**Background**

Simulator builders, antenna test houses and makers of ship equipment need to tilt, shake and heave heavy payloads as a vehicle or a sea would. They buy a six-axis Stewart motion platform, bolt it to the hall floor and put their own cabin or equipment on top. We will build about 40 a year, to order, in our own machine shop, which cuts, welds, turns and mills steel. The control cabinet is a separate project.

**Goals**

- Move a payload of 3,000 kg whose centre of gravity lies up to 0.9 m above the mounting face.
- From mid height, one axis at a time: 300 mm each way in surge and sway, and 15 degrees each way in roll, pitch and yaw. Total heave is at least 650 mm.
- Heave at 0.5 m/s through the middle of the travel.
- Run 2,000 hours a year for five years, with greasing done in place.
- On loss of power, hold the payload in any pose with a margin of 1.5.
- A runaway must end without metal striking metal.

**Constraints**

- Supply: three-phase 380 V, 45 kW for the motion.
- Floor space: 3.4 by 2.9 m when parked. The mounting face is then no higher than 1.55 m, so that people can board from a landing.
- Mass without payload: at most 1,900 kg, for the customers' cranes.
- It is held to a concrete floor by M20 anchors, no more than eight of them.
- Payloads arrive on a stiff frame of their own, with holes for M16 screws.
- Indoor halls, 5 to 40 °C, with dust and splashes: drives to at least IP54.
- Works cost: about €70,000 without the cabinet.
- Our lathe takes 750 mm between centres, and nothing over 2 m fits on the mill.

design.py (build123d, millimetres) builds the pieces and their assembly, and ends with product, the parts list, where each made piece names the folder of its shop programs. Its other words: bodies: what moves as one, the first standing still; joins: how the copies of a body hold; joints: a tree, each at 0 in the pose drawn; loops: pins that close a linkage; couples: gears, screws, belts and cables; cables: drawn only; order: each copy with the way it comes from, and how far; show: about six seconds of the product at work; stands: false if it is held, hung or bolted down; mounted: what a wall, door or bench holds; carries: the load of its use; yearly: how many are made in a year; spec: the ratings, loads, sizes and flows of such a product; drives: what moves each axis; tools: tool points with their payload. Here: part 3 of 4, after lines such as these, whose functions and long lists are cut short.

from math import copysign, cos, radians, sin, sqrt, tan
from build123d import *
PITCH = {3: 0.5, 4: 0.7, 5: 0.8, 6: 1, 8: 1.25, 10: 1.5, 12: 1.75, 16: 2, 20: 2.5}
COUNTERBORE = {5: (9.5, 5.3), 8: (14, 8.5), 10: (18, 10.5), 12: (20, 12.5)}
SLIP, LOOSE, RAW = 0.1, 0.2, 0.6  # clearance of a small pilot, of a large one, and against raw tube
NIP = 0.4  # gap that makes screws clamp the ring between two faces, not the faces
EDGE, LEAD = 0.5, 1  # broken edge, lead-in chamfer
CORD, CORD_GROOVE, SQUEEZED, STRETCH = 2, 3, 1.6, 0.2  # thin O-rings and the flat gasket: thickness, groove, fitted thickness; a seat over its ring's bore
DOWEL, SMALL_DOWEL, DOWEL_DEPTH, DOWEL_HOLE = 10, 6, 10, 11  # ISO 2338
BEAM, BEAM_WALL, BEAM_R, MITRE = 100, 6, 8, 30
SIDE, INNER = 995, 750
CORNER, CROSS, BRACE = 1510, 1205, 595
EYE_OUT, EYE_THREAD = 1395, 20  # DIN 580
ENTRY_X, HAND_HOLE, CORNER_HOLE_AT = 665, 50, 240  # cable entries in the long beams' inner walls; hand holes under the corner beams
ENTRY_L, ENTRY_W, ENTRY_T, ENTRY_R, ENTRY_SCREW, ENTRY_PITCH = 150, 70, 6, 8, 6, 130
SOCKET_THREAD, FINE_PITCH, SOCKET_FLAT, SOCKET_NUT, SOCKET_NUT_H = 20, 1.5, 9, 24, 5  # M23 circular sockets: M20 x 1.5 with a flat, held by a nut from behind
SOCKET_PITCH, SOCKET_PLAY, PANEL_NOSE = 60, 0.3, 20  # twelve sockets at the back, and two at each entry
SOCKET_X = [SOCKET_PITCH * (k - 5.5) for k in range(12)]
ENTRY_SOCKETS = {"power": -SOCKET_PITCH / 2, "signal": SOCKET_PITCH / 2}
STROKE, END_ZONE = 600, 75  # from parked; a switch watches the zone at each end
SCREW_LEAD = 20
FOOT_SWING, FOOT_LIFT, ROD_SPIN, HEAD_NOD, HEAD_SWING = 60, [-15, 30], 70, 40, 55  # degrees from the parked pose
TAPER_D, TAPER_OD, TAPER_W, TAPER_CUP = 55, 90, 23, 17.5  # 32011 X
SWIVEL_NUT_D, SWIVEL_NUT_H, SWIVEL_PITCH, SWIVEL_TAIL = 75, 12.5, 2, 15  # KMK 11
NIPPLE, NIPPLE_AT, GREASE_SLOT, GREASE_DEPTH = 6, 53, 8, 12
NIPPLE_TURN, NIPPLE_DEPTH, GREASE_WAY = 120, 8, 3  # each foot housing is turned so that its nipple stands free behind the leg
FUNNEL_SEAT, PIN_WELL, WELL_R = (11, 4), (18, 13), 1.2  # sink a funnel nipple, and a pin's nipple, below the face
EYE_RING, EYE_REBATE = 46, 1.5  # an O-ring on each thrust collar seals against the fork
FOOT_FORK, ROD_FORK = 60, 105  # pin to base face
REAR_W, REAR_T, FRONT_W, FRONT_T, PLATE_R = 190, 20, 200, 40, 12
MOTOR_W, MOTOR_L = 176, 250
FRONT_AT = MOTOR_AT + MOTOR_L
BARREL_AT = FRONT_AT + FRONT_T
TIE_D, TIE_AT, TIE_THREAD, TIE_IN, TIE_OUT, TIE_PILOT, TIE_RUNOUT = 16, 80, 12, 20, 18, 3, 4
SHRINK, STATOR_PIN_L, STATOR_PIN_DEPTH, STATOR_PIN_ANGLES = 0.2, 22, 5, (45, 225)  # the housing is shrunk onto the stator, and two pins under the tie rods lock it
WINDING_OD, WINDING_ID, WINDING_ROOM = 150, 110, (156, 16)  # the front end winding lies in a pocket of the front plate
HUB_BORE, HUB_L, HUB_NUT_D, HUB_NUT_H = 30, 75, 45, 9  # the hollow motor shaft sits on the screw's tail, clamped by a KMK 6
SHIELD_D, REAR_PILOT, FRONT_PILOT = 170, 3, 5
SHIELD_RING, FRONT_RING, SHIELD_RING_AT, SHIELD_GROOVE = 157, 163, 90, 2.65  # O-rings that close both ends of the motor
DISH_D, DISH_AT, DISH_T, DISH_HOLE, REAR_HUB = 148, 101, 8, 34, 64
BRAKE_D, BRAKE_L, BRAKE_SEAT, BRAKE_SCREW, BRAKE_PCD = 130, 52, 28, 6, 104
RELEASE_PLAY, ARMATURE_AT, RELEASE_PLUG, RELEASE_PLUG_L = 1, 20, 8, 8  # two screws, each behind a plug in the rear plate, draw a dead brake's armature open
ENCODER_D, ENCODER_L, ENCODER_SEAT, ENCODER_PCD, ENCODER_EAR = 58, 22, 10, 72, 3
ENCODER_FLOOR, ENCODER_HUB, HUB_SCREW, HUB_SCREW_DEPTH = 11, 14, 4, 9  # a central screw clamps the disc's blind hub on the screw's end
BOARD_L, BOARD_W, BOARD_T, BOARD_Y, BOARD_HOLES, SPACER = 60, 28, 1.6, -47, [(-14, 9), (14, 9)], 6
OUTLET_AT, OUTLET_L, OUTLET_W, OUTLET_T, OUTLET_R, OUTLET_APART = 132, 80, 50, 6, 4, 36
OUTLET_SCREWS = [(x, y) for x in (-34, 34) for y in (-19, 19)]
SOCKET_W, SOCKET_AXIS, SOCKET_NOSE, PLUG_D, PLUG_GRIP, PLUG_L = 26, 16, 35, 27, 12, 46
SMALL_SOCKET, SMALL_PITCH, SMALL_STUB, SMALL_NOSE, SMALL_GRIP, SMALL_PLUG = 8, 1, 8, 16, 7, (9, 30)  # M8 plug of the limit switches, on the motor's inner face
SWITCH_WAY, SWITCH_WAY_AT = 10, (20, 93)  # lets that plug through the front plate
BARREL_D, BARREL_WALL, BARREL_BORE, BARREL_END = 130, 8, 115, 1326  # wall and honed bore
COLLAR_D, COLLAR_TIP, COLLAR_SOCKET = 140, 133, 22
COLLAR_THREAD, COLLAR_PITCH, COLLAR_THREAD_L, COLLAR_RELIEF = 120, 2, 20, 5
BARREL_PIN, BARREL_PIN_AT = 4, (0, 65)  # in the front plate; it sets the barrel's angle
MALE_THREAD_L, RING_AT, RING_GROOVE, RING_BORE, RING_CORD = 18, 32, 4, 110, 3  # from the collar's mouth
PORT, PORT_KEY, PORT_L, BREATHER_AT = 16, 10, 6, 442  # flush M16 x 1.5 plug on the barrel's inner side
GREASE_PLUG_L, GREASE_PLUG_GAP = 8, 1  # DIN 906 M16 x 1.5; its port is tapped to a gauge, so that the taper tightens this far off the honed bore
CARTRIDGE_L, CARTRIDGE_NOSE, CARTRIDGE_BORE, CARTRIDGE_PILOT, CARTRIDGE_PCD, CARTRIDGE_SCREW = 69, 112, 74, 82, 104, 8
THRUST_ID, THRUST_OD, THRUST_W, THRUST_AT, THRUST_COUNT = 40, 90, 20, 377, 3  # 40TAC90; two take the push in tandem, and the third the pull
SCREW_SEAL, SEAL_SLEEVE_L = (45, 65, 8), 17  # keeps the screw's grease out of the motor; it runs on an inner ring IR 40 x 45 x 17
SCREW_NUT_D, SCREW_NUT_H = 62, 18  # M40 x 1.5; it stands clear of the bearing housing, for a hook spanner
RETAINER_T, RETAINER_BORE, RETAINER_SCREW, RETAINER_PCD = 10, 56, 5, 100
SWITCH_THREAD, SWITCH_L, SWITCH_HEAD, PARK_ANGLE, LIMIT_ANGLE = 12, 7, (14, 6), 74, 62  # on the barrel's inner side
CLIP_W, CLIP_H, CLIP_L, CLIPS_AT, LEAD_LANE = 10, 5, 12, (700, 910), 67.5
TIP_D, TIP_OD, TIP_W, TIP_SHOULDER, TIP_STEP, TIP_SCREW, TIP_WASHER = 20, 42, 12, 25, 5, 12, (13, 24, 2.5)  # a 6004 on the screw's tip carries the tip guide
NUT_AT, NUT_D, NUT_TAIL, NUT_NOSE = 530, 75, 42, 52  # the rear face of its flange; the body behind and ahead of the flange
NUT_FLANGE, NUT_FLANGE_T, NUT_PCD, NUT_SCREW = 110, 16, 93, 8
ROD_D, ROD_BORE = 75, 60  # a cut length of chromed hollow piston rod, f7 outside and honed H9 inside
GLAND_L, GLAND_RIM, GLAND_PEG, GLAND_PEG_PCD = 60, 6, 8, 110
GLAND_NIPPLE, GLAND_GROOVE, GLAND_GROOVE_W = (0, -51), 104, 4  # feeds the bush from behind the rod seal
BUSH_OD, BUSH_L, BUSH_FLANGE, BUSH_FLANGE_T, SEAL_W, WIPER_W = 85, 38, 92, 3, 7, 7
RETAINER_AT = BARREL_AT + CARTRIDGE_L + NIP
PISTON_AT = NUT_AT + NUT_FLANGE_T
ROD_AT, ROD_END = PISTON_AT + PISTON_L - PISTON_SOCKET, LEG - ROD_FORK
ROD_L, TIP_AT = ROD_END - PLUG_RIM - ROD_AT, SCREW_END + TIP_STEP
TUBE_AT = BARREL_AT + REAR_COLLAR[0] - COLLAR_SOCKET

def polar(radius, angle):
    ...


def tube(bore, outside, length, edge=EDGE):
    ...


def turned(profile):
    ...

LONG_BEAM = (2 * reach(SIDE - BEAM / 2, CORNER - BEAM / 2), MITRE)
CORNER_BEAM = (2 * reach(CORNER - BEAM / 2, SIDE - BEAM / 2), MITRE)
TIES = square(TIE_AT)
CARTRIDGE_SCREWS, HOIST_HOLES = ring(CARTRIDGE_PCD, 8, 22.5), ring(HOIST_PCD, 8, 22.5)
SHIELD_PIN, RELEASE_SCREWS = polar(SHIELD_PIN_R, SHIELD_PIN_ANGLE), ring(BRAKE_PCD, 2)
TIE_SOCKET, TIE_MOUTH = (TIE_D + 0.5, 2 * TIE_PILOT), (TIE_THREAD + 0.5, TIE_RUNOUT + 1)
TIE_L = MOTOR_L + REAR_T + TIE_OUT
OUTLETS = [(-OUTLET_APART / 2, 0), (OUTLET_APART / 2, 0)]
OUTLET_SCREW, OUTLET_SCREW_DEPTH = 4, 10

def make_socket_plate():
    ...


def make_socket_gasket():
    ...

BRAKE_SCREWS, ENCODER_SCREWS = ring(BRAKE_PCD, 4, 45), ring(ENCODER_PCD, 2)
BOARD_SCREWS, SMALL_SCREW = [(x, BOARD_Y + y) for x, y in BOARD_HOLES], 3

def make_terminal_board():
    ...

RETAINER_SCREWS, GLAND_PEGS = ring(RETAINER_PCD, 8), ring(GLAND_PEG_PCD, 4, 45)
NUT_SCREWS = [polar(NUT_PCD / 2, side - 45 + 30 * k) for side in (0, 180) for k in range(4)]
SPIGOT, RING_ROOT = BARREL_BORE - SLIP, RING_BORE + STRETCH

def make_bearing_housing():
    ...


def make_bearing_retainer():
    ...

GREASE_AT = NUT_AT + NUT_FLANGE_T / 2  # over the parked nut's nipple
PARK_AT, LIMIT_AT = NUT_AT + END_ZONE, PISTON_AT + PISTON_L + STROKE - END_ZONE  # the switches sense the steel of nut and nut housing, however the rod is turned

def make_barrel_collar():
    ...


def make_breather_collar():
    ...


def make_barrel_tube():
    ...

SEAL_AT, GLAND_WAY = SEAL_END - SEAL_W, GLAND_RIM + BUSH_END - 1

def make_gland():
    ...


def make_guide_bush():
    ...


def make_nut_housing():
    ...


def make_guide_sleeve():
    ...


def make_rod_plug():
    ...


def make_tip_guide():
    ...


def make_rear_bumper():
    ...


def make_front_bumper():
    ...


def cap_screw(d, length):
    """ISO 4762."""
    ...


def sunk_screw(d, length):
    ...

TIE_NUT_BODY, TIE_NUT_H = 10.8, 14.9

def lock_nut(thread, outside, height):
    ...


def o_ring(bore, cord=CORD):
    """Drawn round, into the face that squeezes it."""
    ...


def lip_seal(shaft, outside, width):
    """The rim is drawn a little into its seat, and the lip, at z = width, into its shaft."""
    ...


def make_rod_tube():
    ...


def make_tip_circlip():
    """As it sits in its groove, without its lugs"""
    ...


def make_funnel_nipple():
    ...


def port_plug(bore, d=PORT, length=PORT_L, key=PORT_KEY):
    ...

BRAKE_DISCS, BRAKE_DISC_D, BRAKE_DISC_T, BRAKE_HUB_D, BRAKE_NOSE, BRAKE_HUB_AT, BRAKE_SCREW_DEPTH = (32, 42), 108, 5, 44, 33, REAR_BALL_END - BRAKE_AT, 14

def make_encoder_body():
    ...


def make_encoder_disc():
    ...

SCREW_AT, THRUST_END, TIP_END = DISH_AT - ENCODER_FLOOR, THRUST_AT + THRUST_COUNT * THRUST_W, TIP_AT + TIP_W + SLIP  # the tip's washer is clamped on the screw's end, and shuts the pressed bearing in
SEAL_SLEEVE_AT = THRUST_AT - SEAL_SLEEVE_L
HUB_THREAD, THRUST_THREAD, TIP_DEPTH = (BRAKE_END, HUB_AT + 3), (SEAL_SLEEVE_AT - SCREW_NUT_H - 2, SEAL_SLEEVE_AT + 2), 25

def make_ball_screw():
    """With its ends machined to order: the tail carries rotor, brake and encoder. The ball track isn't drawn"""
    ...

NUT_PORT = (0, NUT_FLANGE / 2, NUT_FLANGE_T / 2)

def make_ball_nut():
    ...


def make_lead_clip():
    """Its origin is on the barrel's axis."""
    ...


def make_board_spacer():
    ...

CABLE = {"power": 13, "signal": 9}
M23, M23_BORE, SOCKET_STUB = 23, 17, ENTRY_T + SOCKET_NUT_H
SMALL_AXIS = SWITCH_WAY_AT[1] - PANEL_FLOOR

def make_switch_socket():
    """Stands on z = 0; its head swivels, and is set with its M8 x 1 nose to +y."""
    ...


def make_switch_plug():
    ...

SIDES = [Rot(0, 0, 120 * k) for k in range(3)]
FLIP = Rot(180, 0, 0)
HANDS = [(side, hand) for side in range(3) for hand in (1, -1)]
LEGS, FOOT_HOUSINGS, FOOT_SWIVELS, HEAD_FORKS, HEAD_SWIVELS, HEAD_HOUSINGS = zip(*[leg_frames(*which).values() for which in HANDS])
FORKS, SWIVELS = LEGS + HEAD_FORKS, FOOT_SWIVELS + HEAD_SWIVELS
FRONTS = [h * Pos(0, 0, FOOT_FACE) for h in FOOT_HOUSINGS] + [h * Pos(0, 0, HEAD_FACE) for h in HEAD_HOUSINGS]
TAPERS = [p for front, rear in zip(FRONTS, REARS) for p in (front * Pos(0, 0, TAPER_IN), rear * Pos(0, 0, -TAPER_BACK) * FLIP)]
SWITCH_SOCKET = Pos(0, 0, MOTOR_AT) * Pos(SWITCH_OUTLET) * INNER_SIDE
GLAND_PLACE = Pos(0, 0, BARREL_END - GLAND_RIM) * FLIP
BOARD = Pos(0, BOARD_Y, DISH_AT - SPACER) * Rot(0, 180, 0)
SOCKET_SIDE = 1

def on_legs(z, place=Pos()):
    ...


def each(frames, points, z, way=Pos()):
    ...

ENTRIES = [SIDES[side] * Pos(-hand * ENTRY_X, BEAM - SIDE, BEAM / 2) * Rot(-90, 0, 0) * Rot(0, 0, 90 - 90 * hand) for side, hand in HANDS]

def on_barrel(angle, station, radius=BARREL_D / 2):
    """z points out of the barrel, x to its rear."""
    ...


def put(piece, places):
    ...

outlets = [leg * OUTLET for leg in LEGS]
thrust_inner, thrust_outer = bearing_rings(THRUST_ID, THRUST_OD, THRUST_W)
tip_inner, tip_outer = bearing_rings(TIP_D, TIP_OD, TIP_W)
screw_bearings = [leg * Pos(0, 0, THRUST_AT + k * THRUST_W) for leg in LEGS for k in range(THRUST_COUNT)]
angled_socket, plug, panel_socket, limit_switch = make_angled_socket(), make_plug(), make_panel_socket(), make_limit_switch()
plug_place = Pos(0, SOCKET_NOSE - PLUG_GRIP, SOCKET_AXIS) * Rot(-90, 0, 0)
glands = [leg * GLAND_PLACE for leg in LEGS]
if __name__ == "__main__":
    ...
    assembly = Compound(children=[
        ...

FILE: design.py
        *put(cap_screw(BRAKE_SCREW, 35), each(LEGS, RELEASE_SCREWS, DISH_AT - RELEASE_PLAY, FLIP)),  # Release screw
        *put(make_encoder_body(), on_legs(DISH_AT, FLIP)),  # Encoder body
        *put(make_encoder_disc(), on_legs(DISH_AT, FLIP)),  # Encoder disc
        *put(cap_screw(HUB_SCREW, 10), on_legs(DISH_AT - ENCODER_HUB, FLIP)),  # Encoder hub screw
        *put(cap_screw(SMALL_SCREW, 10), each(LEGS, ENCODER_SCREWS, DISH_AT - ENCODER_EAR, FLIP)),  # Encoder screw
        *put(make_board_spacer(), each(LEGS, BOARD_SCREWS, DISH_AT, FLIP)),  # Board spacer
        *put(make_terminal_board(), [leg * BOARD for leg in LEGS]),  # Terminal board
        *put(cap_screw(SMALL_SCREW, 6), each(LEGS, BOARD_SCREWS, DISH_AT - SPACER - BOARD_T, FLIP)),  # Board screw
        *put(make_socket_gasket(), [o * Pos(0, 0, -SQUEEZED) for o in outlets]),  # Socket gasket
        *put(make_socket_plate(), outlets),  # Socket plate
        *put(sunk_screw(OUTLET_SCREW, 16), each(outlets, OUTLET_SCREWS, OUTLET_T)),  # Socket plate screw
        *put(angled_socket, each(outlets, OUTLETS[:1], OUTLET_T)),  # Motor power socket
        *put(angled_socket, each(outlets, OUTLETS[1:], OUTLET_T)),  # Motor signal socket
        *put(plug, each(outlets, OUTLETS[:1], OUTLET_T, plug_place)),  # Power plug
        *put(plug, each(outlets, OUTLETS[1:], OUTLET_T, plug_place)),  # Signal plug
        *put(make_switch_socket(), [leg * SWITCH_SOCKET for leg in LEGS]),  # Switch socket
        *put(make_switch_plug(), each(LEGS, [SWITCH_WAY_AT], OUTLET_AT + SMALL_NOSE - SMALL_GRIP)),  # Switch plug

        *put(make_bearing_housing(), on_legs(BARREL_AT)),  # Bearing housing

        *put(cap_screw(CARTRIDGE_SCREW, 30), each(LEGS, CARTRIDGE_SCREWS, FRONT_AT + WINDING_ROOM[1] + COUNTERBORE[CARTRIDGE_SCREW][1], FLIP)),  # Bearing housing screw
        *put(thrust_inner, screw_bearings),  # Screw bearing inner ring
        *put(thrust_outer, screw_bearings),  # Screw bearing outer ring
        *put(lip_seal(*SCREW_SEAL), on_legs(BARREL_AT - FRONT_PILOT)),  # Screw seal
        *put(turned(tube(THRUST_ID, SCREW_SEAL[0], SEAL_SLEEVE_L)), on_legs(SEAL_SLEEVE_AT)),  # Seal sleeve
        *put(lock_nut(THRUST_ID, SCREW_NUT_D, SCREW_NUT_H), on_legs(SEAL_SLEEVE_AT, FLIP)),  # Screw lock nut
        *put(make_bearing_retainer(), on_legs(RETAINER_AT)),  # Bearing retainer
        *put(cap_screw(RETAINER_SCREW, 12), each(LEGS, RETAINER_SCREWS, RETAINER_AT + RETAINER_T - COUNTERBORE[RETAINER_SCREW][1])),  # Retainer screw
        *put(make_rear_bumper(), on_legs(RETAINER_AT + RETAINER_T)),  # Rear bumper
        *put(make_ball_screw(), LEGS),  # Ball screw
        *put(make_ball_nut(), on_legs(NUT_AT)),  # Ball nut
        *put(cap_screw(NUT_SCREW, 25), each(LEGS, NUT_SCREWS, NUT_AT + COUNTERBORE[NUT_SCREW][1], FLIP)),  # Ball nut screw
        *put(make_funnel_nipple(), [leg * on_barrel(90, GREASE_AT, NUT_FLANGE / 2 - FUNNEL_SEAT[1]) for leg in LEGS] + each(glands, [GLAND_NIPPLE], FUNNEL_SEAT[1] - GLAND_RIM, FLIP)),  # Funnel nipple
        *put(make_tip_guide(), on_legs(TIP_AT)),  # Tip guide
        *put(tip_inner, on_legs(TIP_AT)),  # Tip bearing inner ring
        *put(tip_outer, on_legs(TIP_AT)),  # Tip bearing outer ring
        *put(make_tip_circlip(), on_legs(TIP_AT + TIP_W)),  # Tip circlip
        *put(turned(tube(*TIP_WASHER, 0.1)), on_legs(TIP_END)),  # Tip washer
        *put(cap_screw(TIP_SCREW, 25), on_legs(TIP_END + TIP_WASHER[2])),  # Tip screw
        *put(make_nut_housing(), on_legs(PISTON_AT)),  # Nut housing
        *put(make_guide_sleeve(), on_legs(PISTON_AT)),  # Guide sleeve
        *put(make_rod_tube(), on_legs(ROD_AT)),  # Rod tube
        *put(make_rod_plug(), [f * Pos(0, 0, ROD_FORK) * FLIP for f in HEAD_FORKS]),  # Rod plug
        *put(make_breather_collar(), on_legs(BARREL_AT)),  # Breather collar
        *put(make_barrel_collar(), glands),  # Barrel collar
        *put(make_barrel_tube(), on_legs(TUBE_AT)),  # Barrel tube
        *put(port_plug(PORT_KEY - 1), [leg * on_barrel(90, BREATHER_AT, COLLAR_D / 2 - EDGE) for leg in LEGS]),  # Breather
        *put(port_plug(0, PORT, GREASE_PLUG_L, PORT / 2), [leg * on_barrel(90, GREASE_AT, BARREL_BORE / 2 + GREASE_PLUG_GAP + GREASE_PLUG_L) for leg in LEGS]),  # Grease plug
        *put(limit_switch, [leg * on_barrel(PARK_ANGLE, PARK_AT) for leg in LEGS]),  # Park switch
        *put(limit_switch, [leg * on_barrel(LIMIT_ANGLE, LIMIT_AT) for leg in LEGS]),  # Limit switch
        *put(make_lead_clip(), [leg * Pos(0, 0, z) * Rot(0, 0, LIMIT_ANGLE) for leg in LEGS for z in CLIPS_AT]),  # Lead clip
        *put(make_gland(), glands),  # Gland
        *put(o_ring(RING_ROOT, RING_CORD), [leg * p * Pos(0, 0, RING_AT + RING_GROOVE / 2) for leg in LEGS for p in (Pos(0, 0, BARREL_AT), GLAND_PLACE)]),  # Collar O-ring
        *put(make_guide_bush(), on_legs(BARREL_END - GLAND_L, Rot(0, 0, -90))),  # Guide bush
        *put(lip_seal(ROD_D, BUSH_OD, SEAL_W), [g * Pos(0, 0, SEAL_AT) for g in glands]),  # Rod seal
        *put(lip_seal(ROD_D, BUSH_OD, WIPER_W), on_legs(BARREL_END - WIPER_W)),  # Wiper
        *put(make_front_bumper(), on_legs(BARREL_END - GLAND_L, FLIP)),  # Front bumper
    ])


# ================================================================ product
PAINT, BRIGHT, BLACK = "#38383a paint", "chrome", "blackened steel"
S235, S355, C45, ALLOY = "mild steel S235", "structural steel S355", "steel C45", "alloy steel 42CrMo4"
ALU, BRONZE = "aluminium 6061-T6", "phosphor bronze"


def thread(male, d, pitch, start, end, at=(0, 0)):
    return {"male": male, "d": d, "pitch": pitch, "from": [*at, start], "to": [*at, end]}


def made(material, finish, *names, **more):
    return {name: {"folder": name.lower().replace(" ", "_"), "material": material, "finish": finish, **more} for name in names}


def bought(name, finish, material, grams, *threads):
    return {"bought": name, "finish": finish, "material": material, "grams": grams, **({"threads": list(threads)} if threads else {})}


def standard(name, finish="zinc steel"):
    return {"bought": name, "finish": finish}


MOTOR = "frameless servo motor 160 x 150, class F, 380 V 7.5 kW, 48 N m rated at 1500 rpm, 100 N m peak, 2000 rpm at most"
BRAKE = "spring-applied twin-disc holding brake 130 x 52, 120 N m, 24 V 35 W, tapped for two release screws"
ENCODER = "inductive absolute multi-turn kit encoder 58, SIL 2, 23 + 16 bit with sine and cosine tracks, 5 V"
BALL_SCREW = "preloaded ball screw 50 x 20 C5 with centre-flange nut, 80 kN"
TAPER, BALL, THRUST = "tapered roller bearing 32011 X, 55 x 90 x 23", "deep-groove ball bearing 6205-2RS, 25 x 52 x 15", "sealed angular-contact thrust ball bearing 40TAC90, matched in threes, 40 x 90 x 20"
TIP_BALL = "deep-groove ball bearing 6004-2RS, 20 x 42 x 12"
SWITCH = "short inductive limit switch M12 x 1, range 6, two-wire, normally closed, 24 V 0.1 A, with lead"
PLUG_THREAD, STUB_THREAD = thread(False, M23, 1, 0, PLUG_GRIP), thread(True, SOCKET_THREAD, FINE_PITCH, 0, -SOCKET_STUB)
SOCKET_THREADS = (STUB_THREAD, {"male": True, "d": M23, "pitch": 1, "from": [0, SOCKET_NOSE - PLUG_GRIP - 3, SOCKET_AXIS], "to": [0, SOCKET_NOSE, SOCKET_AXIS]})
PANEL_THREADS = {"Entry": (STUB_THREAD, thread(True, M23, 1, PANEL_NOSE - PLUG_GRIP - 3, PANEL_NOSE)), "Base": (STUB_THREAD,)}  # the base sockets' noses take the cabinet's plugs, which are left out
SMALL_THREADS = (thread(True, SMALL_SOCKET, SMALL_PITCH, 0, -SMALL_STUB), {"male": True, "d": SMALL_SOCKET, "pitch": SMALL_PITCH, "from": [0, SMALL_NOSE - SMALL_GRIP - 2, SMALL_AXIS], "to": [0, SMALL_NOSE, SMALL_AXIS]})
NIPPLE_THREAD, PORT_THREAD = thread(True, NIPPLE, PITCH[NIPPLE], 0, -5), thread(True, PORT, FINE_PITCH, 0, -PORT_L)
NUT_PORT_THREAD = {"male": False, "d": NIPPLE, "pitch": PITCH[NIPPLE], "from": [0, NUT_PORT[1] - FUNNEL_SEAT[1], NUT_PORT[2]], "to": [0, NUT_PORT[1] - FUNNEL_SEAT[1] - NIPPLE_DEPTH, NUT_PORT[2]]}

PIECES = {
    **made(S235, PAINT, "Long beam", "Socket beam", "Corner beam", "Cross beam", "Inner beam", "Brace", "Beam tie", "Joint pad", "Gland plate", "Connector plate"),
    **made(S355, PAINT, "Anchor angle", "Top frame", "Foot housing", "Head housing", "Rear plate", "Front plate", "Keeper plate", "Foot cover", "Head cover", "Swivel cap"),
    **made(C45, PAINT, "Foot fork", "Rod fork"),
    **made(ALLOY, PAINT, "Foot swivel", "Head swivel"),  # from quenched and tempered bar
    **made("case-hardening steel 16MnCr5", BLACK, "Joint pin"),
    **made(BRONZE, "bronze", "Thrust collar", "Guide bush"),
    **made("aluminium 6063-T6", "#2c2c2e paint", "Motor housing"),
    **made(ALU, "#2c2c2e paint", "Socket plate"),
    **made("rubber NBR", "black rubber", "Socket gasket"),
    **made(ALU, "aluminium", "Rear shield"),
    **made(C45, "steel", "Motor shaft"),
    **made(ALLOY, BRIGHT, "Tie rod"),  # from quenched and tempered bar
    **made(C45, BLACK, "Bearing housing", "Bearing retainer"),
    **made(S355, BRIGHT, "Breather collar", "Barrel collar", "Barrel tube", "Gland"),
    **made(S355, "chrome", "Rod plug"),
    **made(S355, "steel", "Nut housing"),
    **made("acetal (POM)", "white plastic", "Guide sleeve", "Tip guide"),
    **made("TPU", "#d08a20 plastic", "Rear bumper", "Front bumper"),
    **made("FR4", "green", "Terminal board"),

    "Stator": bought(MOTOR, "copper", "steel", 13500),
    "Rotor": bought(MOTOR, "steel", "steel", 5300),
    "Thermistor": bought("PTC thermistor 130 C, thermal protector for motor windings", "white plastic", "PA6", 1),
    "Brake body": bought(BRAKE, BLACK, "steel", 3700, *[thread(False, BRAKE_SCREW, PITCH[BRAKE_SCREW], 0, BRAKE_SCREW_DEPTH, at) for at in BRAKE_SCREWS],
                         *[thread(False, BRAKE_SCREW, PITCH[BRAKE_SCREW], ARMATURE_AT, BRAKE_DISCS[0] - LOOSE, at) for at in RELEASE_SCREWS]),
    "Brake disc": bought(BRAKE, "steel", "steel", 600),
    "Encoder body": bought(ENCODER, "black plastic", "aluminium", 90),
    "Encoder disc": bought(ENCODER, "steel", "steel", 25),
    "Ball screw": bought(BALL_SCREW, "steel", "steel", 14000, thread(True, HUB_BORE, FINE_PITCH, *HUB_THREAD), thread(True, THRUST_ID, FINE_PITCH, *THRUST_THREAD),
                         thread(False, TIP_SCREW, PITCH[TIP_SCREW], TIP_END, TIP_END - TIP_DEPTH), thread(False, HUB_SCREW, PITCH[HUB_SCREW], SCREW_AT, SCREW_AT + HUB_SCREW_DEPTH)),
    "Ball nut": bought(BALL_SCREW, "steel", "steel", 2600, NUT_PORT_THREAD),
    "Rod tube": bought(f"hard-chromed hollow piston rod {ROD_D} f7 x {ROD_BORE} H9, E355, bore honed and true within 0.1, cut to {ROD_L}", "chrome", S355, 9290),
    "Tip bearing inner ring": bought(TIP_BALL, "steel", "steel", 21),
    "Tip bearing outer ring": bought(TIP_BALL, "steel", "steel", 48),
    "Tip circlip": {**bought("internal circlip DIN 472 42 x 1.75", BLACK, "spring steel", 6), "flexible": True},
    "Tip washer": standard("ISO7089 M12"),
    "Swivel bearing cone": bought(TAPER, "steel", "steel", 380),
    "Swivel bearing cup": bought(TAPER, "steel", "steel", 170),
    "Motor bearing inner ring": bought(BALL, "steel", "steel", 40),
    "Motor bearing outer ring": bought(BALL, "steel", "steel", 90),
    "Screw bearing inner ring": bought(THRUST, "steel", "steel", 190),
    "Screw bearing outer ring": bought(THRUST, "steel", "steel", 480),
    "Needle bearing": bought("drawn-cup needle roller bearing HK 3026, 30 x 37 x 26", "steel", "steel", 60),
    "Seal sleeve": bought("hardened inner ring IR 40 x 45 x 17", "steel", "steel", 43),
    "Swivel lock nut": bought("self-locking bearing nut KMK 11, M55 x 2", BLACK, "steel", 170, thread(False, TAPER_D, SWIVEL_PITCH, 0, SWIVEL_NUT_H)),
    "Screw lock nut": bought("precision lock nut M40 x 1.5 with axial locking screws", BLACK, "steel", 230, thread(False, THRUST_ID, FINE_PITCH, 0, SCREW_NUT_H)),
    "Rotor lock nut": bought("self-locking bearing nut KMK 6, M30 x 1.5", BLACK, "steel", 46, thread(False, HUB_BORE, FINE_PITCH, 0, HUB_NUT_H)),
    "Swivel seal": bought("radial shaft lip seal 65 x 80 x 8", "black rubber", "rubber NBR", 20),
    "Screw seal": bought("radial shaft lip seal 45 x 65 x 8", "black rubber", "rubber NBR", 18),
    "Rod seal": bought("press-in rod lip seal 75 x 85 x 7", "blue rubber", "rubber NBR", 18),
    "Wiper": bought("press-in rod wiper lip seal 75 x 85 x 7", "black rubber", "rubber NBR", 18),
    **{f"{name} O-ring": standard(f"ORING {bore}x{cord}", "black rubber") for name, bore, cord in (("Collar", RING_BORE, RING_CORD), ("Shield", SHIELD_RING, CORD), ("Front", FRONT_RING, CORD), ("Eye", EYE_RING, CORD))},
    "Brake key": bought("parallel key DIN 6885 A 8 x 7 x 36", "steel", "steel", 15),
    "Rotor key": bought("parallel key DIN 6885 A 8 x 7 x 50", "steel", "steel", 21),
    **{name: bought(SWITCH, "stainless steel", "stainless steel", 10, thread(True, SWITCH_THREAD, SMALL_PITCH, 0, -SWITCH_L)) for name in ("Park switch", "Limit switch")},
    "Lead clip": bought("self-adhesive cable clip for 3 mm", "light grey plastic", "PA6", 0.5),
    "Board spacer": bought("hexagon spacer M3 x 6, male and female", "brass", "brass", 1, thread(True, SMALL_SCREW, PITCH[SMALL_SCREW], 0, -6), thread(False, SMALL_SCREW, PITCH[SMALL_SCREW], SPACER, 1)),
    "Motor power socket": bought("angled M23 power socket with face seal, 6 poles, 630 V 30 A", "#3c3c3e paint", "zinc", 110, *SOCKET_THREADS),
    "Motor signal socket": bought("angled M23 signal socket with face seal, 17 poles", "#3c3c3e paint", "zinc", 100, *SOCKET_THREADS),
    **{name: bought("keyed M23 power plug, 6 poles, 630 V 30 A", "#3c3c3e paint", "zinc", 90, PLUG_THREAD) for name in ("Power plug", "Entry power plug")},
    **{name: bought("keyed M23 signal plug, 17 poles", "#3c3c3e paint", "zinc", 80, PLUG_THREAD) for name in ("Signal plug", "Entry signal plug")},
    **{f"{where} power socket": bought("panel M23 power socket, 6 poles, 630 V 30 A", "nickel", "zinc", 50, *threads) for where, threads in PANEL_THREADS.items()},
    **{f"{where} signal socket": bought("panel M23 signal socket, 17 poles", "nickel", "zinc", 45, *threads) for where, threads in PANEL_THREADS.items()},
    "Socket nut": bought("thin lock nut M20 x 1.5 for sockets and glands", "nickel", "brass", 7, thread(False, SOCKET_THREAD, FINE_PITCH, 0, SOCKET_NUT_H)),
    "Switch socket": bought("angled M8 sensor socket with swivel head and face seal, 4 poles, 24 V", "#3c3c3e paint", "zinc", 10, *SMALL_THREADS),
    "Switch plug": bought("keyed M8 sensor plug for two leads, 4 poles, 24 V", "black plastic", "PA6", 4, thread(False, SMALL_SOCKET, SMALL_PITCH, 0, SMALL_GRIP)),
    "Lifting eye": bought("lifting eye bolt DIN 580 M20", PAINT, "steel", 450, thread(True, EYE_THREAD, PITCH[EYE_THREAD], 0, -30)),
    **{name: bought("grease nipple DIN 71412 A M6", "zinc steel", "steel", 4, NIPPLE_THREAD) for name in ("Grease nipple", "Pin nipple")},
    "Funnel nipple": bought("funnel grease nipple DIN 3405 M6", "zinc steel", "steel", 2, NIPPLE_THREAD),
    "Breather": bought("flush breather plug M16 x 1.5 with mesh filter and pre-applied thread lock", "stainless steel", "stainless steel", 7, PORT_THREAD),
    "Grease plug": bought("taper screw plug DIN 906 M16 x 1.5", "stainless steel", "stainless steel", 10, thread(True, PORT, FINE_PITCH, 0, -GREASE_PLUG_L)),
    "Release plug": bought("taper screw plug DIN 906 M8 x 1", BLACK, "steel", 2, thread(True, RELEASE_PLUG, SMALL_PITCH, 0, -RELEASE_PLUG_L)),
    "Earth lug": bought("ring cable lug M8 for 6 mm2", "tin", "copper", 3),
    "Earth lock washer": bought("toothed lock washer DIN 6798 A 8.4", "zinc steel", "steel", 1),
    "Motor earth lug": bought("ring cable lug M4 for 6 mm2", "tin", "copper", 2),
    "Motor earth washer": bought("toothed lock washer DIN 6798 A 4.3", "zinc steel", "steel", 0.13),
    "Wave spring": bought("bearing preload wave spring for a bore of 52, free height 5.5, 130 N at 2.4", "steel", "steel", 4),
    "Tie rod nut": bought("prevailing-torque hexagon nut ISO 7040 M12, class 10", "zinc steel", "steel", 17, thread(False, TIE_THREAD, PITCH[TIE_THREAD], 0, TIE_NUT_BODY)),
    **{name: standard(f"ISO2338 {d}x{2 * DOWEL_DEPTH}", "steel") for name, d in (("Housing dowel", DOWEL), ("Fork dowel", DOWEL), ("Block dowel", SMALL_DOWEL), ("Shield pin", SMALL_DOWEL), ("Barrel pin", BARREL_PIN))},
    "Stator pin": standard(f"ISO2338 {SMALL_DOWEL}x{STATOR_PIN_L}", "steel"),
    **{name: standard(f"ISO4762 {size}") for name, size in {
        "Foot bolt": "M12x30", "Head bolt": "M12x35", "Foot fork screw": "M10x25", "Rod fork screw": "M10x25", "Keeper screw": "M8x16", "Cap screw": "M4x10", "Brake screw": "M6x20",
        "Encoder screw": "M3x10", "Board screw": "M3x6", "Bearing housing screw": "M8x30", "Retainer screw": "M5x12", "Ball nut screw": "M8x25", "Tip screw": "M12x25",
        "Gland plate screw": "M6x12", "Connector plate screw": "M6x12", "Earth screw": "M8x12", "Motor earth screw": "M4x8", "Release screw": "M6x35", "Encoder hub screw": "M4x10"}.items()},
    "Cover screw": standard("ISO10642 M5x12"),
    "Socket plate screw": standard("ISO10642 M4x16", BLACK),
}
# Screws from M5 up are of class 10.9. All screws but the earth screws, and the barrel's and the gland's threads, are set with medium thread locker.
# It also seals the foot fork's screws, and the rear collar's face on the front plate; with its O-rings, gasket and lip seal the motor is then shut to IP65.
# Every 200 hours: grease the swivels, the pins, the glands and, parked and with the grease plugs out, the ball nuts. The rod's bore is greased for life.
# To lower a leg whose brake is dead: put a plug that shorts the three phases on its power socket, take out the two release plugs, and tighten the release screws by turns.
# The shorted motor lets it sink at 25 mm/s at most. A leg is changed as a whole, parked and with its corner propped, and opened on the bench.
for name in ("Breather collar", "Barrel collar"):
    PIECES[name]["threads"] = [thread(False, COLLAR_THREAD, COLLAR_PITCH, 0, COLLAR_THREAD_L)]
PIECES["Bearing housing"]["threads"] = [thread(True, COLLAR_THREAD, COLLAR_PITCH, NIP, MALE_THREAD_L)]
PIECES["Gland"]["threads"] = [thread(True, COLLAR_THREAD, COLLAR_PITCH, COLLAR_RELIEF, MALE_THREAD_L)]
PIECES["Tie rod"]["threads"] = [thread(True, TIE_THREAD, PITCH[TIE_THREAD], TIE_RUNOUT, TIE_IN), thread(True, TIE_THREAD, PITCH[TIE_THREAD], -TIE_L, -MOTOR_L - REAR_T + 5)]
PIECES["Front plate"]["threads"] = [thread(False, TIE_THREAD, PITCH[TIE_THREAD], TIE_MOUTH[1], TIE_IN + 3, at) for at in TIES]


def of(name, k, count=1):
    """The copies of a piece in leg or joint k, which has `count` of them."""
    return [f"{name}-{k * count + n + 1}" for n in range(count)]


def ones(k, *names):
    return [f"{name}-{k + 1}" for name in names]


def point(place, *xyz):
    return [round(v, 4) for v in (place * Pos(*xyz)).position]


def way(place, *xyz):
    return [round(v, 7) for v in (place * Pos(*xyz)).position - place.position]


def step(copies, place=None, direction=(0, 0, 1), travel=0):
    return {"put": copies, **({"from": way(place, *direction), "travel": travel} if travel else {})}


def group(name, *steps):
    return {"group": name, "steps": list(steps)}


WORLD, AHEAD, BACK, ACROSS, OUTWARD, INWARD = Pos(), (0, 0, 1), (0, 0, -1), (1, 0, 0), (0, -1, 0), (0, 1, 0)
bodies, joins, joints, loops, couples, drives, cables = {"base": ["Long beam-1"], "top frame": ["Top frame-1"]}, [], [], [], [], [], []

# ---------------------------------------------------------------- the base: MIG welds all round
long_beams = ["Long beam-1", "Socket beam-1", "Long beam-2"]
for k in range(3):
    corner, cross, brace, pad, anchor, inner, tie = ones(k, "Corner beam", "Cross beam", "Brace", "Joint pad", "Anchor angle", "Inner beam", "Beam tie")
    following, next_inner = long_beams[(k + 1) % 3], f"Inner beam-{(k + 1) % 3 + 1}"
    joins += [[a, b, "weld"] for a in (corner, cross, pad) for b in (long_beams[k], following)]
    joins += [[a, b, "weld"] for a in (cross, brace) for b in (inner, next_inner)]
    joins += [[a, b, "weld"] for a, b in ((tie, inner), (tie, long_beams[k]), (pad, cross), (pad, corner), (anchor, corner))]
order = [step(["Long beam-1"]), step(["Corner beam-1", "Corner beam-3"], WORLD, AHEAD, 120), step(long_beams[1:], WORLD, AHEAD, 120), step(["Corner beam-2"], WORLD, AHEAD, 120)]
order += [step(of(name, 0, 3), WORLD, AHEAD, 120) for name in ("Cross beam", "Inner beam", "Beam tie", "Brace", "Anchor angle", "Joint pad", "Lifting eye")]
# The base is wired on trestles. Its cables are drawn in through the open holes and crimped outside; each plate then goes on with its sockets.
for k, entry in enumerate(ENTRIES):
    order += [group(f"entry {k + 1}", step(ones(k, "Gland plate")), step(ones(k, "Entry power socket", "Entry signal socket"), entry, AHEAD, 20), step(of("Socket nut", k + 6, 2), entry, BACK, 15)),
              step([f"@entry {k + 1}"], entry, AHEAD, 20), step(of("Gland plate screw", k, 2), entry, AHEAD, 20)]
order += [group("connectors", step(["Connector plate-1"]), step(of("Base power socket", 0, 6) + of("Base signal socket", 0, 6), SIDES[SOCKET_SIDE], OUTWARD, 20), step(of("Socket nut", 2, 12), SIDES[SOCKET_SIDE], INWARD, 15)),
          step(["@connectors"], SIDES[SOCKET_SIDE], OUTWARD, 20), step(of("Connector plate screw", 0, 8), SIDES[SOCKET_SIDE], OUTWARD, 20)]
order += [step([copy], SIDES[SOCKET_SIDE], OUTWARD, 20) for copy in ones(0, "Earth lock washer", "Earth lug", "Earth screw")]


def swivel_parts(j):
    """Joint j: what turns with its swivel, and what stands with its housing."""
    end, n = ("Foot", j) if j < 6 else ("Head", j - 6)
    turning = ones(n, f"{end} swivel") + ones(j, "Swivel lock nut") + [c for name in ("Swivel bearing cone", "Needle bearing", "Thrust collar", "Eye O-ring") for c in of(name, j, 2)]
    standing = ones(n, f"{end} housing", f"{end} cover") + ones(j, "Swivel seal", "Swivel cap", "Grease nipple") + of("Swivel bearing cup", j, 2) + of("Cover screw", j, 4) + of("Cap screw", j, 3)
    return turning, standing


def swivel_group(j):
    (shaft, nut, *rest), (housing, lid, seal, cap, nipple, *more) = swivel_parts(j)
    cones, in_eye, cups, screws = rest[:2], rest[2:], more[:2], more[2:6]
    joins.extend([a, b, "press"] for a, b in [(seal, lid)] + [(c, shaft) for c in cones + in_eye[:4]] + [(c, housing) for c in cups])
    here, eye = FRONTS[j], SWIVELS[j]
    return group(f"swivel {j + 1}", step([housing]), step([cones[0], cups[0]], here, BACK, 40), step([cones[1], cups[1]], here, AHEAD, 40),
                 group(f"cover {j + 1}", step([lid]), step([seal], here, AHEAD, 15)), step([f"@cover {j + 1}"], here, BACK, 20), step(screws, here, BACK, 25),
                 step([nipple], here, BACK if j < 6 else OUTWARD, 15),
                 group(f"eye {j + 1}", step([shaft]), *[step([c], eye, INWARD if k % 2 else OUTWARD, 40) for k, c in enumerate(in_eye)]),
                 step([f"@eye {j + 1}"], here, BACK, 220), step([nut], here, AHEAD, 25), step([cap], here, AHEAD, 25), step(more[6:], here, AHEAD, 25))


def pin_parts(j):
    return ones(j, "Joint pin", "Pin nipple", "Keeper plate") + of("Keeper screw", j, 2)


def pinning(j):
    pin, nipple, keeper, *screws = pin_parts(j)
    return [step([pin], FORKS[j], OUTWARD, 135), step([keeper], FORKS[j], AHEAD, 12), step(screws, FORKS[j], OUTWARD, 25), step([nipple], FORKS[j], INWARD, 25)]


def leg_group(k):
    """Both lock nuts are tightened, and the brake and the rear bearing fitted, in the open. The leads of stator, brake and switch socket are drawn through the shield as it goes on,
    and the sockets' leads through the window; all are plugged or screwed down on the shield's rear face before the rear plate shuts it."""
    leg, n = LEGS[k], k + 1
    one = lambda *names: ones(k, *names)
    rings = lambda i: [of(f"Screw bearing {ring} ring", k, THRUST_COUNT)[i] for ring in ("inner", "outer")]
    collar_rings, shield_rings = of("Collar O-ring", k, 2), of("Shield O-ring", k, 2)
    ahead = lambda copies, travel: step(copies, leg, AHEAD, travel)
    back = lambda copies, travel: step(copies, leg, BACK, travel)
    radial = lambda copies, angle, travel: step(copies, leg, (*polar(1, angle), 0), travel)
    return group(
        f"leg {n}",
        step(one("Ball screw", "Ball nut")), radial(one("Funnel nipple"), 90, 15),
        group(f"tip {n}", step(one("Tip guide")), ahead(one("Tip bearing inner ring", "Tip bearing outer ring"), 25), ahead(one("Tip circlip"), 15)),
        ahead([f"@tip {n}"], 25), ahead(one("Tip washer"), 15), ahead(one("Tip screw"), 30),
        group(f"rod {n}", step(one("Rod tube")), back(one("Nut housing"), 20), ahead(one("Rod plug"), 45), back(one("Guide sleeve"), 75)),
        ahead([f"@rod {n}"], 780), back(of("Ball nut screw", k, 8), 35),
        group(f"cartridge {n}", step(one("Bearing housing")), back(one("Screw seal"), 15), ahead(rings(0), 70), ahead(rings(1), 50), ahead(rings(2), 30), ahead(one("Bearing retainer"), 15),
              ahead(of("Retainer screw", k, 8), 25), ahead(one("Rear bumper"), 15), ahead(collar_rings[:1], 135)),
        back([f"@cartridge {n}"], 440), back(one("Seal sleeve"), 300), back(one("Screw lock nut"), 290),
        group(f"barrel {n}", step(one("Barrel tube")), back(one("Breather collar"), 30), ahead(one("Barrel collar"), 30), radial(one("Breather", "Grease plug"), 90, 15),
              radial(one("Park switch"), PARK_ANGLE, 15), radial(one("Limit switch") + of("Lead clip", k, 2), LIMIT_ANGLE, 15)),
        ahead([f"@barrel {n}"], 1010),
        group(f"front plate {n}", step(one("Front plate")), back(one("Front O-ring"), 15), ahead(one("Barrel pin"), 15)), back([f"@front plate {n}"], 300), back(of("Bearing housing screw", k, 8), 60),
        group(f"gland {n}", step(one("Gland")), back(one("Rod seal"), 60), back(one("Guide bush"), 50), back(one("Front bumper"), 15), ahead(one("Wiper") + ones(k + 6, "Funnel nipple"), 15), back(collar_rings[1:], 80)),
        ahead([f"@gland {n}"], 150), ahead(ones(k + 6, "Fork dowel"), 15), ahead(one("Rod fork"), 20), ahead(of("Rod fork screw", k, 4), 40),
        radial(one("Rotor key"), 0, 15), group(f"rotor {n}", step(one("Motor shaft")), ahead(one("Rotor"), 160)), back([f"@rotor {n}"], 255), back(one("Rotor lock nut"), 100), radial(one("Brake key"), 0, 15),
        group(f"motor {n}", step(one("Motor housing")), ahead(one("Stator"), 180), *[radial([pin], angle, 25) for pin, angle in zip(of("Stator pin", k, 2), STATOR_PIN_ANGLES)],
              back(of("Thermistor", k, 3), 90), back(one("Shield pin"), 15), ahead(one("Block dowel"), 20), radial(one("Switch socket"), 90, 15)),
        back([f"@motor {n}"], 270), ahead(one("Switch plug"), 15),
        back(one("Brake body", "Brake disc"), 100), back(one("Motor bearing inner ring", "Motor bearing outer ring"), 60),
        group(f"shield {n}", step(one("Rear shield")), ahead(shield_rings[:1], 40), ahead(one("Wave spring"), 25)),
        back([f"@shield {n}"], 60), back(of("Brake screw", k, 4) + of("Release screw", k, 2), 70),
        group(f"sockets {n}", step(one("Socket plate")), step(one("Motor power socket", "Motor signal socket"), leg, OUTWARD, 20), step(of("Socket nut", k, 2), leg, INWARD, 15)),
        step(one("Socket gasket"), leg, OUTWARD, 15), step([f"@sockets {n}"], leg, OUTWARD, 15), step(of("Socket plate screw", k, 4), leg, OUTWARD, 20),
        *[back(one(f"Motor earth {name}"), 40) for name in ("washer", "lug", "screw")],
        back(one("Encoder body", "Encoder disc"), 35), back(one("Encoder hub screw") + of("Encoder screw", k, 2) + of("Board spacer", k, 2), 40), back(one("Terminal board"), 30), back(of("Board screw", k, 2), 30),
        back(of("Tie rod", k, 4), 25),
        group(f"foot fork {n}", step(one("Rear plate")), ahead(shield_rings[1:], 15), back(one("Fork dowel") + of("Release plug", k, 2), 15), back(one("Foot fork"), 20), back(of("Foot fork screw", k, 4), 35)),
        back([f"@foot fork {n}"], 45), back(of("Tie rod nut", k, 4), 20))

for k, leg in enumerate(LEGS):
    n, foot, head = k + 1, k, k + 6
    one = lambda *names: ones(k, *names)
    bodies[f"foot swivel {n}"], bodies[f"head swivel {n}"] = swivel_parts(foot)[0], swivel_parts(head)[0]
    bodies["top frame"] += swivel_parts(head)[1] + of("Head bolt", k, 8) + of("Housing dowel", head, 2)
    bodies[f"barrel {n}"] = pin_parts(foot) + ones(head, "Funnel nipple") + one(
        "Foot fork", "Fork dowel", "Rear plate", "Motor housing", "Front plate", "Front O-ring", "Block dowel", "Barrel pin", "Stator", "Rear shield", "Shield pin", "Wave spring", "Motor bearing outer ring", "Brake body",
        "Encoder body", "Terminal board", "Motor earth washer", "Motor earth lug", "Motor earth screw", "Socket gasket", "Socket plate", "Motor power socket", "Motor signal socket", "Power plug", "Signal plug",
        "Switch socket", "Switch plug", "Bearing housing", "Screw seal", "Bearing retainer", "Rear bumper", "Breather collar", "Barrel tube", "Barrel collar", "Breather", "Grease plug", "Park switch",
        "Limit switch", "Gland", "Guide bush", "Rod seal", "Wiper", "Front bumper") + [c for name, count in {
        "Foot fork screw": 4, "Tie rod": 4, "Tie rod nut": 4, "Shield O-ring": 2, "Screw bearing outer ring": THRUST_COUNT, "Brake screw": 4, "Encoder screw": 2, "Board spacer": 2, "Board screw": 2,
        "Socket plate screw": 4, "Socket nut": 2, "Bearing housing screw": 8, "Retainer screw": 8, "Collar O-ring": 2, "Lead clip": 2,
        "Stator pin": 2, "Thermistor": 3, "Release screw": 2, "Release plug": 2}.items() for c in of(name, k, count)]
    bodies[f"screw {n}"] = of("Screw bearing inner ring", k, THRUST_COUNT) + one(
        "Ball screw", "Seal sleeve", "Screw lock nut", "Tip bearing inner ring", "Tip washer", "Tip screw", "Motor shaft", "Rotor", "Rotor key", "Rotor lock nut", "Brake disc", "Brake key",
        "Motor bearing inner ring", "Encoder disc", "Encoder hub screw")
    bodies[f"tip guide {n}"] = one("Tip guide", "Tip bearing outer ring", "Tip circlip")
    bodies[f"rod {n}"] = pin_parts(head) + ones(head, "Fork dowel") + of("Rod fork screw", k, 4) + of("Ball nut screw", k, 8) + one(
        "Rod fork", "Rod plug", "Rod tube", "Nut housing", "Guide sleeve", "Ball nut", "Funnel nipple")

    # Barrel and rod are TIG welded, dressed, then honed or ground; the barrel is plated as one, and the rod's plug over its seam.
    joins += [[*one(a, b), how] for a, b, how in (
        ("Breather collar", "Barrel tube", "weld"), ("Barrel collar", "Barrel tube", "weld"), ("Nut housing", "Rod tube", "weld"), ("Rod plug", "Rod tube", "weld"),
        ("Stator", "Motor housing", "press"), ("Shield pin", "Motor housing", "press"), ("Rotor", "Motor shaft", "press"),
        ("Tip bearing inner ring", "Ball screw", "press"), ("Tip bearing outer ring", "Tip guide", "press"), ("Tip circlip", "Tip guide", "snap"),
        ("Motor bearing inner ring", "Ball screw", "press"), ("Screw seal", "Bearing housing", "press"),
        ("Guide bush", "Gland", "press"), ("Rod seal", "Gland", "press"), ("Wiper", "Gland", "press"), ("Rear bumper", "Bearing retainer", "glue"), ("Front bumper", "Gland", "glue"))]
    joins += [[copy, f"{base}-{n}", how] for name, count, base, how in (("Lead clip", 2, "Barrel tube", "glue"), ("Thermistor", 3, "Stator", "glue"), ("Stator pin", 2, "Motor housing", "press"))
              for copy in of(name, k, count)]
    pad = f"Joint pad-{(HANDS[k][0] - (HANDS[k][1] > 0)) % 3 + 1}"
    pins = of("Housing dowel", foot, 2) + of("Housing dowel", head, 2) + ones(foot, "Fork dowel") + ones(head, "Fork dowel") + one("Block dowel", "Barrel pin")
    seats = [pad, pad] + one("Head housing", "Head housing", "Rear plate", "Rod plug", "Motor housing", "Front plate")
    joins += [[pin, seat, "press"] for pin, seat in zip(pins, seats)]

    # The passive joints have no stops: their ranges take in what the six strokes can ask. Each stroke ends just short of a bumper.
    centre = point(HEAD_FORKS[k], 0, 0, 0)
    joints += [
        {"name": f"foot swivel {n}", "type": "hinge", "on": "base", "moves": f"foot swivel {n}", "at": point(leg, 0, 0, 0), "axis": [0, 0, 1], "range": [-FOOT_SWING, FOOT_SWING]},
        {"name": f"foot pin {n}", "type": "hinge", "on": f"foot swivel {n}", "moves": f"barrel {n}", "at": point(leg, 0, 0, 0), "axis": way(leg, 0, -HANDS[k][1], 0), "range": FOOT_LIFT},
        {"name": f"leg {n}", "type": "turn-slide", "on": f"barrel {n}", "moves": f"rod {n}", "at": point(leg, 0, 0, BARREL_END - GLAND_L / 2), "axis": way(leg, *AHEAD),
         "range": {"slide": [0, STROKE], "turn": [-ROD_SPIN, ROD_SPIN]}},
        {"name": f"motor {n}", "type": "hinge", "on": f"barrel {n}", "moves": f"screw {n}", "at": point(leg, 0, 0, THRUST_AT + THRUST_W), "axis": way(leg, *AHEAD)},
        {"name": f"tip bearing {n}", "type": "hinge", "on": f"screw {n}", "moves": f"tip guide {n}", "at": point(leg, 0, 0, TIP_AT + TIP_W / 2), "axis": way(leg, *AHEAD)},
        {"name": f"head pin {n}", "type": "hinge", "on": f"rod {n}", "moves": f"head swivel {n}", "at": centre, "axis": way(HEAD_FORKS[k], 0, 1, 0), "range": [-HEAD_NOD, HEAD_NOD]}]
    if k == 0:
        joints += [{"name": "head swivel 1", "type": "hinge", "on": "head swivel 1", "moves": "top frame", "at": centre, "axis": way(FRONTS[head], *AHEAD), "range": [-HEAD_SWING, HEAD_SWING]}]
    else:
        loops += [{"between": [f"head swivel {n}", "top frame"], "at": point(bearing, 0, 0, TAPER_W / 2), "axis": way(FRONTS[head], *AHEAD)} for bearing in TAPERS[2 * head:2 * head + 2]]
    # The rod's spin turns the nut as well, by 4 mm of stroke at most; the controller corrects that, and the couple leaves it out
    couples += [{"follows": f"motor {n}", "drive": f"leg {n}.slide", "ratio": -360 / SCREW_LEAD, "between": one("Ball screw", "Ball nut"), "unit": True}]
    # 48 and 100 N m on a lead of 20 at 90 per cent; 1650 rpm. The brake holds 37.7 kN, 1.9 times the worst standing load with the payload's centre 1 m up.
    drives += [{"joint": f"leg {n}.slide", "by": one("Stator", "Rotor"), "rated": 13500, "peak": 28000, "speed": 550, "brake": True}]

    order += [step(of("Housing dowel", foot, 2), WORLD, AHEAD, 15), swivel_group(foot), step([f"@swivel {foot + 1}"], WORLD, AHEAD, 130), step(of("Foot bolt", k, 6), WORLD, AHEAD, 45)]
for k, leg in enumerate(LEGS):  # a stand holds the legs and head housings until the top frame is bolted on; it is left out
    order += [leg_group(k), step([f"@leg {k + 1}"], leg, AHEAD, 100), *pinning(k), step(ones(k, "Power plug", "Signal plug"), leg, AHEAD, 20), step(ones(k, "Entry power plug", "Entry signal plug"), ENTRIES[k], AHEAD, 20)]
    order += [swivel_group(k + 6), step([f"@swivel {k + 7}"], FRONTS[k + 6], AHEAD, 100), *pinning(k + 6), step(of("Housing dowel", k + 6, 2), WORLD, AHEAD, 15)]
order += [step(["Top frame-1"], WORLD, AHEAD, 40)]
order += [{"put": of("Head bolt", k, 8), "path": [[0, 0, -160], way(SIDES[side], 0, 480, 0)]} for k, (side, _) in enumerate(HANDS)]

# ---------------------------------------------------------------- electrics
# The cabinet is left out; each leg has one power and one signal socket on the connector plate of the base's back beam.
# Rail 1: 3 x 380 V 80 A mains, through isolator, 80 A breaker, 300 mA type B residual-current device and two contactors to six servo drives on one 540 V DC link, each 18 A rated and 36 A peak.
# Braking: a chopper on that link switches a 6.8 ohm resistor in at 750 V: 80 kW peak and 6 kW mean, against 24 kW in the fastest descent. It works with the contactors open; its thermal switch halts the platform.
# Rail 2: 24 V 15 A supply, fused 3 A a leg, through the safety controller to the drives' brake outputs (1.46 A each), and from its test outputs to the switches (10 mA each).
# Rail 3: 5 V 0.3 A from each drive's encoder port.
# Each leg's two cables run from the connector plate through the beams to its gland plate, and on as plug-in loops, which are changed when worn.
# Motor n (14.4 A rated, 30 A peak): drive n; shielded power cable 4 x 2.5 + 2 x 1 mm2, then three phase wires. The earth core and the stator's meet on the motor's earth screw.
# Brake n: brake output of drive n; the power cable's pair, the brake supply lead to J1 of the terminal board, the brake lead from J2; a suppressor diode there lets it grip within 50 ms.
# Encoder n: the encoder lead, then five pairs of the shielded signal cable 8 x 2 x 0.25 mm2. Supply, clock and data go to drive n; sine and cosine to speed monitor n of the safety controller.
# Thermistors of leg n, one in each phase, in series: two wires to J3, the sensor lead from J5, the sixth pair to the PTC input of drive n.
# Park switch n and limit switch n: each has its own lead, two poles of the switch plug, two wires to J4, two cores of the sensor lead and its own pair, to its own pulsed input of the safety controller.
# Over-travel: a switch only says that its leg is in that end zone, and sets the speed monitor's count as it changes. A leg may stand there, or leave at any speed, so parking needs no bridge.
# The controller trips above 600 mm/s, or if a leg in a zone runs toward its end too fast to stop at 2 m/s2 (550 mm/s at the switch; 100 is always allowed). Torque is then off in 20 ms, and the brakes grip at 70.
# It also trips if a switch and the count disagree by 5 mm, or an input shows another's pulses; that finds a broken or shorted lead.
# Stop button on the cabinet, and gate switch of the fence that must stand round the platform: two channels to the safety controller, which halts all legs, drops the brakes and opens both contactors.
LANE, LANE_Z, LANE_PITCH, LANE_RUN, CORNER_RUN, DROP = SIDE - BEAM / 2, 15, 14, 150, 70, 65
PLUG_END, PLUG_Y = OUTLET_AT + SOCKET_NOSE - PLUG_GRIP + PLUG_L, -MOTOR_W / 2 - SQUEEZED - OUTLET_T - SOCKET_AXIS
ENTRY_END, STUB_Y = ENTRY_T + PANEL_NOSE - PLUG_GRIP + PLUG_L, -MOTOR_W / 2 - SQUEEZED - OUTLET_T + SOCKET_STUB
LOOP_R, LOOP_LEAN = {"upper": 230, "lower": 210}, 45  # slack for the foot joints' whole range; each loop comes down to its plug at a slant


def via(body, place, xyz, direction):
    return [body, point(place, *xyz), way(place, *Vector(direction).normalized())]


def cable(d, finish, *through):
    cables.append({"d": d, "finish": finish, "through": list(through)})


def in_base(k, kind):
    """From the gland plate, along the inside of the outer beams to the connector plate."""
    side, hand = HANDS[k]
    number, run = 2 * k + (kind == "signal"), 1 if k < 3 else -1
    x, z, socket, half = -hand * (ENTRY_X - ENTRY_SOCKETS[kind]), LANE_Z + LANE_PITCH * (number % 6), SOCKET_X[number], LONG_BEAM[0] / 2
    here, there, along, bend = SIDES[side], SIDES[SOCKET_SIDE], (run, 0, 0), BEAM / 2 - SOCKET_NUT_H
    points = [via("base", here, (x, bend - LANE, BEAM / 2), OUTWARD), via("base", here, (x + run * bend, -LANE, BEAM / 2), along), via("base", here, (x + run * (bend + LANE_RUN), -LANE, z), along)]
    if side != SOCKET_SIDE:
        corner = here * Rot(0, 0, 60 * run)
        points += [via("base", here, (run * (half - CORNER_RUN), -LANE, z), along)]
        points += [via("base", corner, (end * run * (CORNER_BEAM[0] / 2 - CORNER_RUN), BEAM / 2 - CORNER, z), along) for end in (-1, 1)]
        points += [via("base", there, (-run * (half - CORNER_RUN), -LANE, z), along)]
    return points + [via("base", there, (socket - run * (bend + LANE_RUN), -LANE, z), along), via("base", there, (socket - run * bend, -LANE, BEAM / 2), along),
                     via("base", there, (socket, -LANE - bend, BEAM / 2), OUTWARD)]


def leg_cables(k, kind, outlet):
    """From the motor's plug in a free loop down to the gland plate; the leg's x points down on a left leg and up on a right one."""
    (side, hand), barrel, leg = HANDS[k], f"barrel {k + 1}", LEGS[k]
    r, x, wall = LOOP_R["upper" if hand * outlet < 0 else "lower"], -hand * (ENTRY_X - ENTRY_SOCKETS[kind]), BEAM - SIDE + ENTRY_END
    up, aside = polar(DROP, hand * LOOP_LEAN)
    cable(CABLE[kind], "black rubber", via(barrel, leg, (outlet, PLUG_Y, PLUG_END), AHEAD), via(barrel, leg, (outlet + hand * r, PLUG_Y - 4, PLUG_END + r), (hand, 0, 0)),
          via("base", SIDES[side], (x + aside, wall + DROP, BEAM / 2 + up), (-aside, 0, -up)), via("base", SIDES[side], (x, wall, BEAM / 2), OUTWARD))
    cable(CABLE[kind], "black rubber", *in_base(k, kind))
